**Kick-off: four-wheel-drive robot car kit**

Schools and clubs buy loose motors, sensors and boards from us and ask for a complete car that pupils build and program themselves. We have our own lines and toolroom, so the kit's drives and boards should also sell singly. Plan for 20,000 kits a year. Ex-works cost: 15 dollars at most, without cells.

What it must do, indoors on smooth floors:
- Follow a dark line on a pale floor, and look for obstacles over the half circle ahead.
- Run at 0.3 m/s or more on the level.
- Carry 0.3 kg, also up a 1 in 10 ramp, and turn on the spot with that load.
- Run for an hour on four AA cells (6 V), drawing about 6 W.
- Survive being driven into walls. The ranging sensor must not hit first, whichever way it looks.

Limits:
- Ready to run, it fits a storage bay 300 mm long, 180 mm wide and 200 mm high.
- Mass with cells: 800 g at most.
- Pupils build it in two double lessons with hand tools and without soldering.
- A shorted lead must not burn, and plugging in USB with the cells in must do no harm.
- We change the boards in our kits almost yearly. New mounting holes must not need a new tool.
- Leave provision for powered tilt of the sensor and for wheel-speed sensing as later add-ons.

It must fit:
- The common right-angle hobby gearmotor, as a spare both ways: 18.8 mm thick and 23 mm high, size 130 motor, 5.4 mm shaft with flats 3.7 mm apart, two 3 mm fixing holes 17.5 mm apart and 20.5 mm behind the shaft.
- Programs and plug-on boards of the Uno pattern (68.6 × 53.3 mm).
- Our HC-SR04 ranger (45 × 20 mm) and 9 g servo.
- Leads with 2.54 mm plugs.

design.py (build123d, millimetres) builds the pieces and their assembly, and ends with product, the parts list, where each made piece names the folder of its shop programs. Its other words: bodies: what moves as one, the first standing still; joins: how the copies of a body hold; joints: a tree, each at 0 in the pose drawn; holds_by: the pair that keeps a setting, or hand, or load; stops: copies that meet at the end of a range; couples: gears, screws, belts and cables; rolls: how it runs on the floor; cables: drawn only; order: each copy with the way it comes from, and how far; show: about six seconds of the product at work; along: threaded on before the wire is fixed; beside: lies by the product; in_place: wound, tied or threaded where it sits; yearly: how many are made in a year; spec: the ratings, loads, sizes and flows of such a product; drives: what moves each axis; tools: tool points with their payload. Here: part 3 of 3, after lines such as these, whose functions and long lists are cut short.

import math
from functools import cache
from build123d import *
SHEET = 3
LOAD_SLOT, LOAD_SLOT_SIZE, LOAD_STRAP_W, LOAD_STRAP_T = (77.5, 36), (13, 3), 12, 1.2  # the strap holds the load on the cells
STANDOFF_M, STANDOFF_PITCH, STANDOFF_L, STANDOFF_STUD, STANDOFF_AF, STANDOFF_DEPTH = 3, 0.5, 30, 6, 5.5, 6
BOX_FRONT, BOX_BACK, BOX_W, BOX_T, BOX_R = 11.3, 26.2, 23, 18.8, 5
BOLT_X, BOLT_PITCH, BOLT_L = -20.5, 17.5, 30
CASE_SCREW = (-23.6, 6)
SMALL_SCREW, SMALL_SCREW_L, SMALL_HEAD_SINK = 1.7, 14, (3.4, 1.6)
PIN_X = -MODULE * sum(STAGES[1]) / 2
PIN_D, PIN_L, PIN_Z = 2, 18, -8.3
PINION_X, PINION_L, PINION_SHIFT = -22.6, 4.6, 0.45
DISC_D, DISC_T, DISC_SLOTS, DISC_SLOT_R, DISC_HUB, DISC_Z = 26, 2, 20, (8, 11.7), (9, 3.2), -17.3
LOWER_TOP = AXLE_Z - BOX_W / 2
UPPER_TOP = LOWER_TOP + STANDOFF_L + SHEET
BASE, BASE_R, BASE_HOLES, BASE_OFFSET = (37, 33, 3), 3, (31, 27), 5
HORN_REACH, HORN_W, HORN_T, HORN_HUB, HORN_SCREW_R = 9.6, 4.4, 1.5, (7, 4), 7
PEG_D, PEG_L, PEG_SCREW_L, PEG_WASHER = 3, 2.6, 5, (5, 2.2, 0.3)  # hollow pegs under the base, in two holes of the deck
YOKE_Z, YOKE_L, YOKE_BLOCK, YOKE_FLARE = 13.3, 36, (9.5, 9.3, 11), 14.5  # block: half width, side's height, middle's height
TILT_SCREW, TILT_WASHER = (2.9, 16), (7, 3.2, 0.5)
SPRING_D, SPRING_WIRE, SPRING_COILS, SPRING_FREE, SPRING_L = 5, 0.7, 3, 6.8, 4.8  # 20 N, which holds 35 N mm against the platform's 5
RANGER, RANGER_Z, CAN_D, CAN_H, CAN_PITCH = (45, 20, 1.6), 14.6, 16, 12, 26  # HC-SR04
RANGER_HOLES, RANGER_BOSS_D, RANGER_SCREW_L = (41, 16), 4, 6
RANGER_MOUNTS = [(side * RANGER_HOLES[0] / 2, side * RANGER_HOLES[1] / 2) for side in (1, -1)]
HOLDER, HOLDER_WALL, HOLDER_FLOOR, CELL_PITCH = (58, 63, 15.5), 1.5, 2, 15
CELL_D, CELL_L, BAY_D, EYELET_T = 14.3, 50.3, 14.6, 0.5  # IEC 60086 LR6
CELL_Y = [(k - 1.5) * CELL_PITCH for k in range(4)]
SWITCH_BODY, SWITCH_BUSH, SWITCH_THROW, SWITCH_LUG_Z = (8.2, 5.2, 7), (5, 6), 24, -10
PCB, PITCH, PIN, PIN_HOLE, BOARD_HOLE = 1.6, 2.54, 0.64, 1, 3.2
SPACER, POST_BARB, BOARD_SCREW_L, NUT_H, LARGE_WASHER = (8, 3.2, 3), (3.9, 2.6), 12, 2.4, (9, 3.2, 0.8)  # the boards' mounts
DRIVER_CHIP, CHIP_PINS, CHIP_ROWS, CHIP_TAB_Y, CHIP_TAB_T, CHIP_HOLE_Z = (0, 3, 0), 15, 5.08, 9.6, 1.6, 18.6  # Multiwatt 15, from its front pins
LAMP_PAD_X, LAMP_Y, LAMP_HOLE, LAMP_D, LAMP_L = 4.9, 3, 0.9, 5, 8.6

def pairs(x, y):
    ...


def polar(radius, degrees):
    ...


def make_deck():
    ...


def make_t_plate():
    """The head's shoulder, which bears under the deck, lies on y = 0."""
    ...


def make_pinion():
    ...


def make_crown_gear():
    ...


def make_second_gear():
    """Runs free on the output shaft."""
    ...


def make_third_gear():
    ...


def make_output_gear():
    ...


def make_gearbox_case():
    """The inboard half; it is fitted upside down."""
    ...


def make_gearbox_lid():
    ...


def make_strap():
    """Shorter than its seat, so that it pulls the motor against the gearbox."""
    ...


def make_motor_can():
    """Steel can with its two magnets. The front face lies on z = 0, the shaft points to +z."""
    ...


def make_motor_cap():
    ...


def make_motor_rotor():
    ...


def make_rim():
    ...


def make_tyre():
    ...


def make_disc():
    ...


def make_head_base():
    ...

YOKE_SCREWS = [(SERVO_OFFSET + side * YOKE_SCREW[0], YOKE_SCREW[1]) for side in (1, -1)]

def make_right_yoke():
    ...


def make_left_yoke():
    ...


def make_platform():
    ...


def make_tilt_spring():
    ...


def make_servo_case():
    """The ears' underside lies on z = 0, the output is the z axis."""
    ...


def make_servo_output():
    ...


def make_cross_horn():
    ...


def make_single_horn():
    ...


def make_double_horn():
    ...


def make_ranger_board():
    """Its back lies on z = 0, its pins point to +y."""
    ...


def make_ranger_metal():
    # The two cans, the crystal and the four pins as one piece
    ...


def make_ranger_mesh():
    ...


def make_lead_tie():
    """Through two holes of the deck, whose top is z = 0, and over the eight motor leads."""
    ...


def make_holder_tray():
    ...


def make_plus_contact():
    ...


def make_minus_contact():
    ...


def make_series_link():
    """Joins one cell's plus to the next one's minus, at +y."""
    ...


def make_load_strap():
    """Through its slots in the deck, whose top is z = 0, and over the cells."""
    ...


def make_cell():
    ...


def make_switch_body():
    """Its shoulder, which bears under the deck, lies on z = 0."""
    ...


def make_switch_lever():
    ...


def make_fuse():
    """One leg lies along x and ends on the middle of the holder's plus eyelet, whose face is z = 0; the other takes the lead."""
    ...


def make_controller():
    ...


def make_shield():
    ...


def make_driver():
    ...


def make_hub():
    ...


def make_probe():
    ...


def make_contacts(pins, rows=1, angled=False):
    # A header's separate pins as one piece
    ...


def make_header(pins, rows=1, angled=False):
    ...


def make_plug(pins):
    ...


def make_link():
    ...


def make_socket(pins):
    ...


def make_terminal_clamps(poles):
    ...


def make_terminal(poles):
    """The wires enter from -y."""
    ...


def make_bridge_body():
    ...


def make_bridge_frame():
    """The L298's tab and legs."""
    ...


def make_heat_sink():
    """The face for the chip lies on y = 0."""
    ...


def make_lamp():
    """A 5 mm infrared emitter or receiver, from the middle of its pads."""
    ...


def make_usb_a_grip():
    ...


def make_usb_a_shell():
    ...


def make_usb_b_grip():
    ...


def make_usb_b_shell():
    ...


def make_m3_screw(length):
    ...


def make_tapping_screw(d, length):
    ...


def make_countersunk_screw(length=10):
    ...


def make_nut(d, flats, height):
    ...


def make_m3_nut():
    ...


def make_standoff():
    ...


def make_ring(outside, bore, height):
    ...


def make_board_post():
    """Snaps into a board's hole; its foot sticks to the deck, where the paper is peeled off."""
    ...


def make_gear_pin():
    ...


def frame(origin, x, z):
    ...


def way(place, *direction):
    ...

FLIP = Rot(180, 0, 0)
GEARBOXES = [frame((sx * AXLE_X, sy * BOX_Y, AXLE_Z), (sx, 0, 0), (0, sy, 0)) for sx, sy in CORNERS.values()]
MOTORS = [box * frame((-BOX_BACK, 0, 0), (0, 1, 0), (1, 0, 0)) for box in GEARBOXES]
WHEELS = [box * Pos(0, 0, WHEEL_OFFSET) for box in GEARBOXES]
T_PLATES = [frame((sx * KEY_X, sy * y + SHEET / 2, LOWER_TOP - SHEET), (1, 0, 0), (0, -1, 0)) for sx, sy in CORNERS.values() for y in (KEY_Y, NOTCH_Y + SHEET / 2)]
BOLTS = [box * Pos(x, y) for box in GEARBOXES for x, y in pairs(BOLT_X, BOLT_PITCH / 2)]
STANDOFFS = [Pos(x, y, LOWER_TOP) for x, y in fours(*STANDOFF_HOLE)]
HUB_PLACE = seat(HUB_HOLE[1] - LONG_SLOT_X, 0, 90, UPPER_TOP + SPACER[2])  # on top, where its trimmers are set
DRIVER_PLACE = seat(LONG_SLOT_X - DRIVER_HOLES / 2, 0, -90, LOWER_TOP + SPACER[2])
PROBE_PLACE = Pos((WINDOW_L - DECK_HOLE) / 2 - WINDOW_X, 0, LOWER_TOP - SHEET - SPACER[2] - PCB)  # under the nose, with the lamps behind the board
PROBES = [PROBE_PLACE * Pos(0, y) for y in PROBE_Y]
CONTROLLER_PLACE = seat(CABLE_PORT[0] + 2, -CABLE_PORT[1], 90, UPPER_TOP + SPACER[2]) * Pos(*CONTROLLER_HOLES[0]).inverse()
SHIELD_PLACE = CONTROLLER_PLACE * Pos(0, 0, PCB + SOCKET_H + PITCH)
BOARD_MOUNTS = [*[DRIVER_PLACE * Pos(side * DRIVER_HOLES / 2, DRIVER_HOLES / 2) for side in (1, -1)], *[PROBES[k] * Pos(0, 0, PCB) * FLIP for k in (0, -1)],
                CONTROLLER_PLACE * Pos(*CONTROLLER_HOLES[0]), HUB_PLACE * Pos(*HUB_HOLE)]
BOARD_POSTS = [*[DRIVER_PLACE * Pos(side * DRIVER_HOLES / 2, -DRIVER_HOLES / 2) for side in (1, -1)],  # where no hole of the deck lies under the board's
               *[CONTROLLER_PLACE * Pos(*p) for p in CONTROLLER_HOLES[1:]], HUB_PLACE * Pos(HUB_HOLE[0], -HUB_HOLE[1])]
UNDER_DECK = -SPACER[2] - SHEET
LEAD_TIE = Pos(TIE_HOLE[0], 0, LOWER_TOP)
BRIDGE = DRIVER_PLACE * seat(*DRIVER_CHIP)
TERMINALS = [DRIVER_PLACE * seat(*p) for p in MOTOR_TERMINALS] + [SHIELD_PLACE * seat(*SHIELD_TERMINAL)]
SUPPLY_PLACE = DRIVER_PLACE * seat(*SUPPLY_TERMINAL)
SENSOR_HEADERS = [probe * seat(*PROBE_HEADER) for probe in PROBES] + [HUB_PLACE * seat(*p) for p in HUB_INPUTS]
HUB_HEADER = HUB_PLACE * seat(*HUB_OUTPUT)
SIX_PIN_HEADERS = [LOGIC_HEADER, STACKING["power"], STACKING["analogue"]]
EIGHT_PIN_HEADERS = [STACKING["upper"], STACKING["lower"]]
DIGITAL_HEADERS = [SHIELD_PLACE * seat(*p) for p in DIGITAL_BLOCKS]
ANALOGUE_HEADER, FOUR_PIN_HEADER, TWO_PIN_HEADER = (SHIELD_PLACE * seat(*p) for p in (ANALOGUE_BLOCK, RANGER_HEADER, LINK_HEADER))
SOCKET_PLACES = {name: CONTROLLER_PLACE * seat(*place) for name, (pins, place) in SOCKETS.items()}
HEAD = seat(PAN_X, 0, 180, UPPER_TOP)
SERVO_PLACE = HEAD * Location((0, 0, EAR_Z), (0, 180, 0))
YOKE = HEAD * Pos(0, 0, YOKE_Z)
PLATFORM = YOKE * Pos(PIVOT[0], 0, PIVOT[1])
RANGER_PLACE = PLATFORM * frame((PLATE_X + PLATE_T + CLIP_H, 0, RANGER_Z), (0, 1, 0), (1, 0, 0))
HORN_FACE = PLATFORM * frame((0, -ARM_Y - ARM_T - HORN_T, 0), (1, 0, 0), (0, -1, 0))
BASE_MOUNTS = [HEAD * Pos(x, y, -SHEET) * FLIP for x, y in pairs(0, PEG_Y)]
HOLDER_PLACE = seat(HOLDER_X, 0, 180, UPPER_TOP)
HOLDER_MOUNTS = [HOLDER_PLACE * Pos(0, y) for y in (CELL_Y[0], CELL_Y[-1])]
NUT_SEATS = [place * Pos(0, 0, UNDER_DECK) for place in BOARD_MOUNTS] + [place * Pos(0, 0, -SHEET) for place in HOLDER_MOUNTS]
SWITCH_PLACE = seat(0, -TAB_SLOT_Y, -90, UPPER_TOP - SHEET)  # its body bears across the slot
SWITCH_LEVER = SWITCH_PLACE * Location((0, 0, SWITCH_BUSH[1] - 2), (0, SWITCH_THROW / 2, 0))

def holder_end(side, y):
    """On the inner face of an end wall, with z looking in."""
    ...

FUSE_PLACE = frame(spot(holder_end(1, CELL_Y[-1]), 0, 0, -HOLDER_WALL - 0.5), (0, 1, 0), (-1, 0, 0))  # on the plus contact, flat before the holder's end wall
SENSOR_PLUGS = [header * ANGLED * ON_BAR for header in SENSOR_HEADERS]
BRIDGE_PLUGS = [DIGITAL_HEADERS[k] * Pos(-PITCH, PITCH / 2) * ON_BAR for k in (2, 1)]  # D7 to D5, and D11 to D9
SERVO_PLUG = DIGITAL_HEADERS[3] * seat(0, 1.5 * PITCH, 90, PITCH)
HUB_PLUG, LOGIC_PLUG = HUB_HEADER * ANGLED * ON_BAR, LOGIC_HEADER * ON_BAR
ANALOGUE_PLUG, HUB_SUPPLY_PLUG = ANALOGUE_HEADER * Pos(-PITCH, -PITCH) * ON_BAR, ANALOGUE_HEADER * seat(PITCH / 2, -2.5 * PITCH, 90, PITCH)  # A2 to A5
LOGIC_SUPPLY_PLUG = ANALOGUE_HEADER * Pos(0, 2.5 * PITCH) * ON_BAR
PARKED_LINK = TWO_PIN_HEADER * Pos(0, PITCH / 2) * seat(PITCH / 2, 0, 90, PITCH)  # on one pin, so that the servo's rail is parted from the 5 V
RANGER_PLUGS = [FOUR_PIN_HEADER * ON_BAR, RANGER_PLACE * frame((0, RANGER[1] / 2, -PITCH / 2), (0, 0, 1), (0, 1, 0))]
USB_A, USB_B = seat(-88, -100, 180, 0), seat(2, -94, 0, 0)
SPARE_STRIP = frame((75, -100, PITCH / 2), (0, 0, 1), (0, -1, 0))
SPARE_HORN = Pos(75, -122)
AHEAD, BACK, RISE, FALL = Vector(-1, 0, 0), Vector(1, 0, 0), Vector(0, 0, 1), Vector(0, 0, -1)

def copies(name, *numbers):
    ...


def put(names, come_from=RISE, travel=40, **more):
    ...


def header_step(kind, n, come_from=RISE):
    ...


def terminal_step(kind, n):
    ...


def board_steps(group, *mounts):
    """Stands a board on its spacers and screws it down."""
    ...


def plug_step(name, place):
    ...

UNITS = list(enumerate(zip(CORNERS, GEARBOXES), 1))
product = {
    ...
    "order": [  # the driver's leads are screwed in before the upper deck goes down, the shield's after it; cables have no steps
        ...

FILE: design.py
        {"group": "head", "steps": [put("Left yoke-1"), *[put(part, (0, 1, 0), 50) for part in (
            ["Servo case-1", "Servo output-1"], "@sensor", "Right yoke-1", "Single horn-1", "Tilt washer-1", "Tilt spring-1", "Tilt screw-1")],
            put(copies("Yoke screw", 1, 2), (0, -1, 0)), put("@base", FALL), put("Centre screw-1", FALL)]},
        {"group": "controller", "steps": [put("Controller board-1"), put(["Ten-way socket-1", "Six-way socket-1", *copies("Eight-way socket", 1, 2)]), put(copies("Board post", 3, 4, 5), FALL)]},
        {"group": "shield", "steps": [put("Shield board-1"), *[header_step("Digital", n) for n in range(1, 5)], header_step("Analogue", 1), header_step("Four-pin", 1), terminal_step("Two-pole", 3),
                                      header_step("Two-pin", 1), put("Supply link-1"),
                                      *[header_step(kind, n, FALL) for kind, n in (("Six-pin", 2), ("Six-pin", 3), ("Eight-pin", 1), ("Eight-pin", 2))]]},
        {"group": "hub", "steps": [put("Infrared hub board-1"), header_step("Hub", 1), *[header_step("Sensor", n) for n in range(5, 9)], put("Board post-6", FALL)]},
        {"group": "upper deck", "steps": [
            put("Deck-2"), put(["Holder tray-1", *copies("Holder link", 1, 2, 3), "Holder plus contact-1", "Holder minus contact-1"]),
            put(copies("Holder screw", 1, 2)), put(copies("Large washer", 7, 8), FALL), put(copies("Holder nut", 1, 2), FALL),
            {"put": ["Switch body-1", "Switch lever-1"], "path": [FALL * SWITCH_BUSH[1], way(SWITCH_LEVER, 0, 0, -20)]},
            {"put": ["Switch nut-1"], "path": [RISE * 3, way(SWITCH_LEVER, 0, 0, 20)]}, put("Fuse-1", AHEAD, 15),
            *board_steps("controller", 5), *board_steps("hub", 6), put("@shield"),
            put("@head", RISE, 90), put(copies("Base washer", 1, 2), FALL), put(copies("Base screw", 1, 2), FALL)]},
        put("@upper deck", RISE, 60), put(copies("Deck screw", 1, 2, 3, 4)),
        *[plug_step(f"Three-way plug-{n}", SENSOR_PLUGS[n - 1]) for n in range(5, 9)], plug_step("Six-way plug-1", HUB_PLUG),
        *[put(name) for name in (*copies("Three-way plug", 9, 10, 11), "One-way plug-1", "Two-way plug-1", *copies("Four-way plug", 1, 2))],
        *[step for n, (corner, box) in UNITS for step in (
            {"group": f"wheel {n}", "steps": [put(f"Rim-{n}"), put(f"Tyre-{n}", way(box, 0, 0, 1))]}, put(f"@wheel {n}", way(box, 0, 0, 1)))],
        put(copies("Cell", 1, 2, 3, 4)),
        {"put": ["Load strap-1"], "in_place": "tied"},
        put(["USB A plug-1", "USB A shell-1", "USB B plug-1", "USB B shell-1"]), header_step("Spare", 1), put("Double horn-1"),
    ],
    "show": [
        {"move": {"roll": 220}, "seconds": 1.5},
        {"move": {"pan": 85}, "seconds": 0.7}, {"move": {"pan": -85}, "seconds": 1.1}, {"move": {"pan": 0}, "seconds": 0.6},
        {"move": {"tilt": 25}, "seconds": 0.5}, {"move": {"tilt": 0}, "seconds": 0.5},  # by hand
        {"move": {"roll": 0}, "seconds": 1.5},
    ],
    "spec": {"grams": 718, "volts": 6, "watts": 6, "run_hours": 1},
}

if __name__ == "__main__":
    assembly = Compound(children=[
        *[Pos(0, 0, top - SHEET) * make_deck() for top in (LOWER_TOP, UPPER_TOP)],  # Deck
        *[place * make_standoff() for place in STANDOFFS],  # Standoff
        *[place * Pos(0, 0, -SHEET - NUT_H) * make_m3_nut() for place in STANDOFFS],  # Standoff nut
        *[place * Pos(0, 0, STANDOFF_L + SHEET) * make_m3_screw(8) for place in STANDOFFS],  # Deck screw
        *[place * make_t_plate() for place in T_PLATES],  # T-plate
        *[place * Pos(0, 0, BOX_T / 2 + SHEET) * make_m3_screw(BOLT_L) for place in BOLTS],  # Motor bolt
        *[place * Pos(0, 0, -BOX_T / 2 - SHEET - NUT_H) * make_m3_nut() for place in BOLTS],  # Motor nut
        *[box * FLIP * make_gearbox_case() for box in GEARBOXES],  # Gearbox case
        *[box * make_gearbox_lid() for box in GEARBOXES],  # Gearbox lid
        *[box * Pos(x, y, BOX_T / 2 - SMALL_HEAD_SINK[1]) * make_tapping_screw(SMALL_SCREW, SMALL_SCREW_L) for box in GEARBOXES for x, y in pairs(*CASE_SCREW)],  # Case screw
        *[box * Pos(PIN_X, 0, PIN_Z) * make_gear_pin() for box in GEARBOXES],  # Gear pin
        *[box * Pos(PIN_X, 0) * make_crown_gear() for box in GEARBOXES],  # Crown gear
        *[box * make_second_gear() for box in GEARBOXES],  # Second gear
        *[box * Pos(PIN_X, 0) * make_third_gear() for box in GEARBOXES],  # Third gear
        *[box * make_output_gear() for box in GEARBOXES],  # Output gear
        *[motor * make_motor_can() for motor in MOTORS],  # Motor can
        *[motor * make_motor_cap() for motor in MOTORS],  # Motor end cap
        *[motor * make_motor_rotor() for motor in MOTORS],  # Motor rotor
        *[motor * Pos(0, 0, BOX_BACK + PINION_X) * make_pinion() for motor in MOTORS],  # Pinion
        *[box * make_strap() for box in GEARBOXES],  # Motor strap
        *[box * Pos(0, 0, DISC_Z) * make_disc() for box in GEARBOXES],  # Encoder disc
        *[wheel * make_rim() for wheel in WHEELS],  # Rim
        *[wheel * make_tyre() for wheel in WHEELS],  # Tyre
        *[place * Pos(0, 0, -SPACER[2]) * make_ring(*SPACER) for place in BOARD_MOUNTS],  # Board spacer
        *[place * Pos(0, 0, PCB) * make_m3_screw(BOARD_SCREW_L) for place in BOARD_MOUNTS],  # Board screw
        *[place * Pos(0, 0, UNDER_DECK - LARGE_WASHER[2] - NUT_H) * make_m3_nut() for place in BOARD_MOUNTS],  # Board nut
        LEAD_TIE * make_lead_tie(),  # Lead tie-1
        Pos(LOAD_SLOT[0], 0, UPPER_TOP) * make_load_strap(),  # Load strap-1
        HUB_PLACE * make_hub(),  # Infrared hub board-1
        HUB_HEADER * make_header(6, 1, True),  # Hub header-1
        HUB_HEADER * make_contacts(6, 1, True),  # Hub contacts-1
        PROBE_PLACE * make_probe(),  # Probe board-1
        *[probe * Pos(LAMP_PAD_X, LAMP_Y, PCB) * make_lamp() for probe in PROBES],  # Infrared emitter
        *[probe * Pos(LAMP_PAD_X, -LAMP_Y, PCB) * make_lamp() for probe in PROBES],  # Infrared receiver
        *[place * make_header(3, 1, True) for place in SENSOR_HEADERS],  # Sensor header
        *[place * make_contacts(3, 1, True) for place in SENSOR_HEADERS],  # Sensor contacts
        DRIVER_PLACE * make_driver(),  # Driver board-1
        *[place * make_board_post() for place in BOARD_POSTS],  # Board post
        BRIDGE * frame((0, CHIP_TAB_Y - CHIP_TAB_T, CHIP_HOLE_Z), (1, 0, 0), (0, -1, 0)) * make_m3_screw(5),  # Sink screw-1
        BRIDGE * make_bridge_body(),  # Bridge chip-1

        BRIDGE * make_bridge_frame(),  # Bridge lead frame-1
        BRIDGE * Pos(0, CHIP_TAB_Y) * make_heat_sink(),  # Heat sink-1
        *[place * make_terminal(2) for place in TERMINALS],  # Two-pole terminal
        *[place * make_terminal_clamps(2) for place in TERMINALS],  # Two-pole clamps
        SUPPLY_PLACE * make_terminal(3),  # Supply terminal-1
        SUPPLY_PLACE * make_terminal_clamps(3),  # Supply clamps-1
        CONTROLLER_PLACE * make_controller(),  # Controller board-1
        SOCKET_PLACES["upper"] * make_socket(10),  # Ten-way socket-1
        *[SOCKET_PLACES[name] * make_socket(8) for name in ("lower", "power")],  # Eight-way socket
        SOCKET_PLACES["analogue"] * make_socket(6),  # Six-way socket-1
        SHIELD_PLACE * make_shield(),  # Shield board-1
        *[place * make_header(6) for place in SIX_PIN_HEADERS],  # Six-pin header
        *[place * make_contacts(6) for place in SIX_PIN_HEADERS],  # Six-pin contacts
        *[place * make_header(8) for place in EIGHT_PIN_HEADERS],  # Eight-pin header
        *[place * make_contacts(8) for place in EIGHT_PIN_HEADERS],  # Eight-pin contacts
        *[place * make_header(4, 3) for place in DIGITAL_HEADERS],  # Digital header
        *[place * make_contacts(4, 3) for place in DIGITAL_HEADERS],  # Digital contacts
        ANALOGUE_HEADER * make_header(6, 3),  # Analogue header-1
        ANALOGUE_HEADER * make_contacts(6, 3),  # Analogue contacts-1
        FOUR_PIN_HEADER * make_header(4),  # Four-pin header-1
        FOUR_PIN_HEADER * make_contacts(4),  # Four-pin contacts-1
        TWO_PIN_HEADER * make_header(2),  # Two-pin header-1
        TWO_PIN_HEADER * make_contacts(2),  # Two-pin contacts-1
        PARKED_LINK * make_link(),  # Supply link-1
        LOGIC_SUPPLY_PLUG * make_plug(1),  # One-way plug-1
        HUB_SUPPLY_PLUG * make_plug(2),  # Two-way plug-1
        *[place * make_plug(3) for place in [*SENSOR_PLUGS, *BRIDGE_PLUGS, SERVO_PLUG]],  # Three-way plug
        *[place * make_plug(4) for place in [ANALOGUE_PLUG, *RANGER_PLUGS]],  # Four-way plug
        *[place * make_plug(6) for place in (HUB_PLUG, LOGIC_PLUG)],  # Six-way plug
        HOLDER_PLACE * make_holder_tray(),  # Holder tray-1
        *[holder_end(side, y) * make_series_link() for side, y in ((-1, -CELL_PITCH), (1, 0), (-1, CELL_PITCH))],  # Holder link
        holder_end(1, CELL_Y[-1]) * make_plus_contact(),  # Holder plus contact-1
        holder_end(1, CELL_Y[0]) * make_minus_contact(),  # Holder minus contact-1
        *[holder_end(1 if k % 2 else -1, y) * Pos(0, 0, EYELET_T + CELL_L) * FLIP * make_cell() for k, y in enumerate(CELL_Y)],  # Cell
        *[place * Pos(0, 0, HOLDER_FLOOR - 0.05) * make_countersunk_screw() for place in HOLDER_MOUNTS],  # Holder screw
        *[place * FLIP * make_ring(*LARGE_WASHER) for place in NUT_SEATS],  # Large washer
        *[place * Pos(0, 0, -SHEET - LARGE_WASHER[2] - NUT_H) * make_m3_nut() for place in HOLDER_MOUNTS],  # Holder nut
        SWITCH_PLACE * make_switch_body(),  # Switch body-1
        SWITCH_LEVER * make_switch_lever(),  # Switch lever-1
        SWITCH_PLACE * Pos(0, 0, SHEET) * make_nut(SWITCH_BUSH[0], 7, 1.6),  # Switch nut-1
        FUSE_PLACE * make_fuse(),  # Fuse-1
        HEAD * make_head_base(),  # Head base-1
        *[place * Pos(0, 0, PEG_WASHER[2]) * make_tapping_screw(SMALL_SCREW, PEG_SCREW_L) for place in BASE_MOUNTS],  # Base screw
        *[place * make_ring(*PEG_WASHER) for place in BASE_MOUNTS],  # Base washer
        HEAD * Pos(0, 0, BASE[2]) * make_cross_horn(),  # Cross horn-1
        *[HEAD * Pos(*polar(HORN_SCREW_R, 90 * k), SMALL_HEAD_SINK[1]) * FLIP * make_tapping_screw(SMALL_SCREW, 4) for k in range(4)],  # Horn screw
        HEAD * Pos(0, 0, BASE[2]) * FLIP * make_tapping_screw(2, 6),  # Centre screw-1
        SERVO_PLACE * make_servo_case(),  # Servo case-1
        SERVO_PLACE * make_servo_output(),  # Servo output-1
        YOKE * make_left_yoke(),  # Left yoke-1
        YOKE * make_right_yoke(),  # Right yoke-1
        *[YOKE * frame((x, YOKE_BLOCK[0] - SMALL_HEAD_SINK[1], z), (1, 0, 0), (0, 1, 0)) * make_tapping_screw(SMALL_SCREW, SMALL_SCREW_L) for x, z in YOKE_SCREWS],  # Yoke screw
        HORN_FACE * FLIP * make_single_horn(),  # Single horn-1
        HORN_FACE * make_ring(*TILT_WASHER),  # Tilt washer-1
        HORN_FACE * Pos(0, 0, TILT_WASHER[2]) * make_tilt_spring(),  # Tilt spring-1
        HORN_FACE * Pos(0, 0, TILT_WASHER[2] + SPRING_L) * make_tapping_screw(*TILT_SCREW),  # Tilt screw-1
        PLATFORM * make_platform(),  # Platform-1
        RANGER_PLACE * make_ranger_board(),  # Ranger board-1
        RANGER_PLACE * make_ranger_metal(),  # Ranger cans-1
        RANGER_PLACE * make_ranger_mesh(),  # Ranger mesh-1
        *[RANGER_PLACE * Pos(x, y, RANGER[2]) * make_tapping_screw(SMALL_SCREW, RANGER_SCREW_L) for x, y in RANGER_MOUNTS],  # Ranger screw
        USB_A * make_usb_a_grip(),  # USB A plug-1
        USB_A * make_usb_a_shell(),  # USB A shell-1
        USB_B * make_usb_b_grip(),  # USB B plug-1
        USB_B * make_usb_b_shell(),  # USB B shell-1
        SPARE_STRIP * make_header(40),  # Spare header-1
        SPARE_STRIP * make_contacts(40),  # Spare contacts-1
        SPARE_HORN * make_double_horn(),  # Double horn-1
    ])
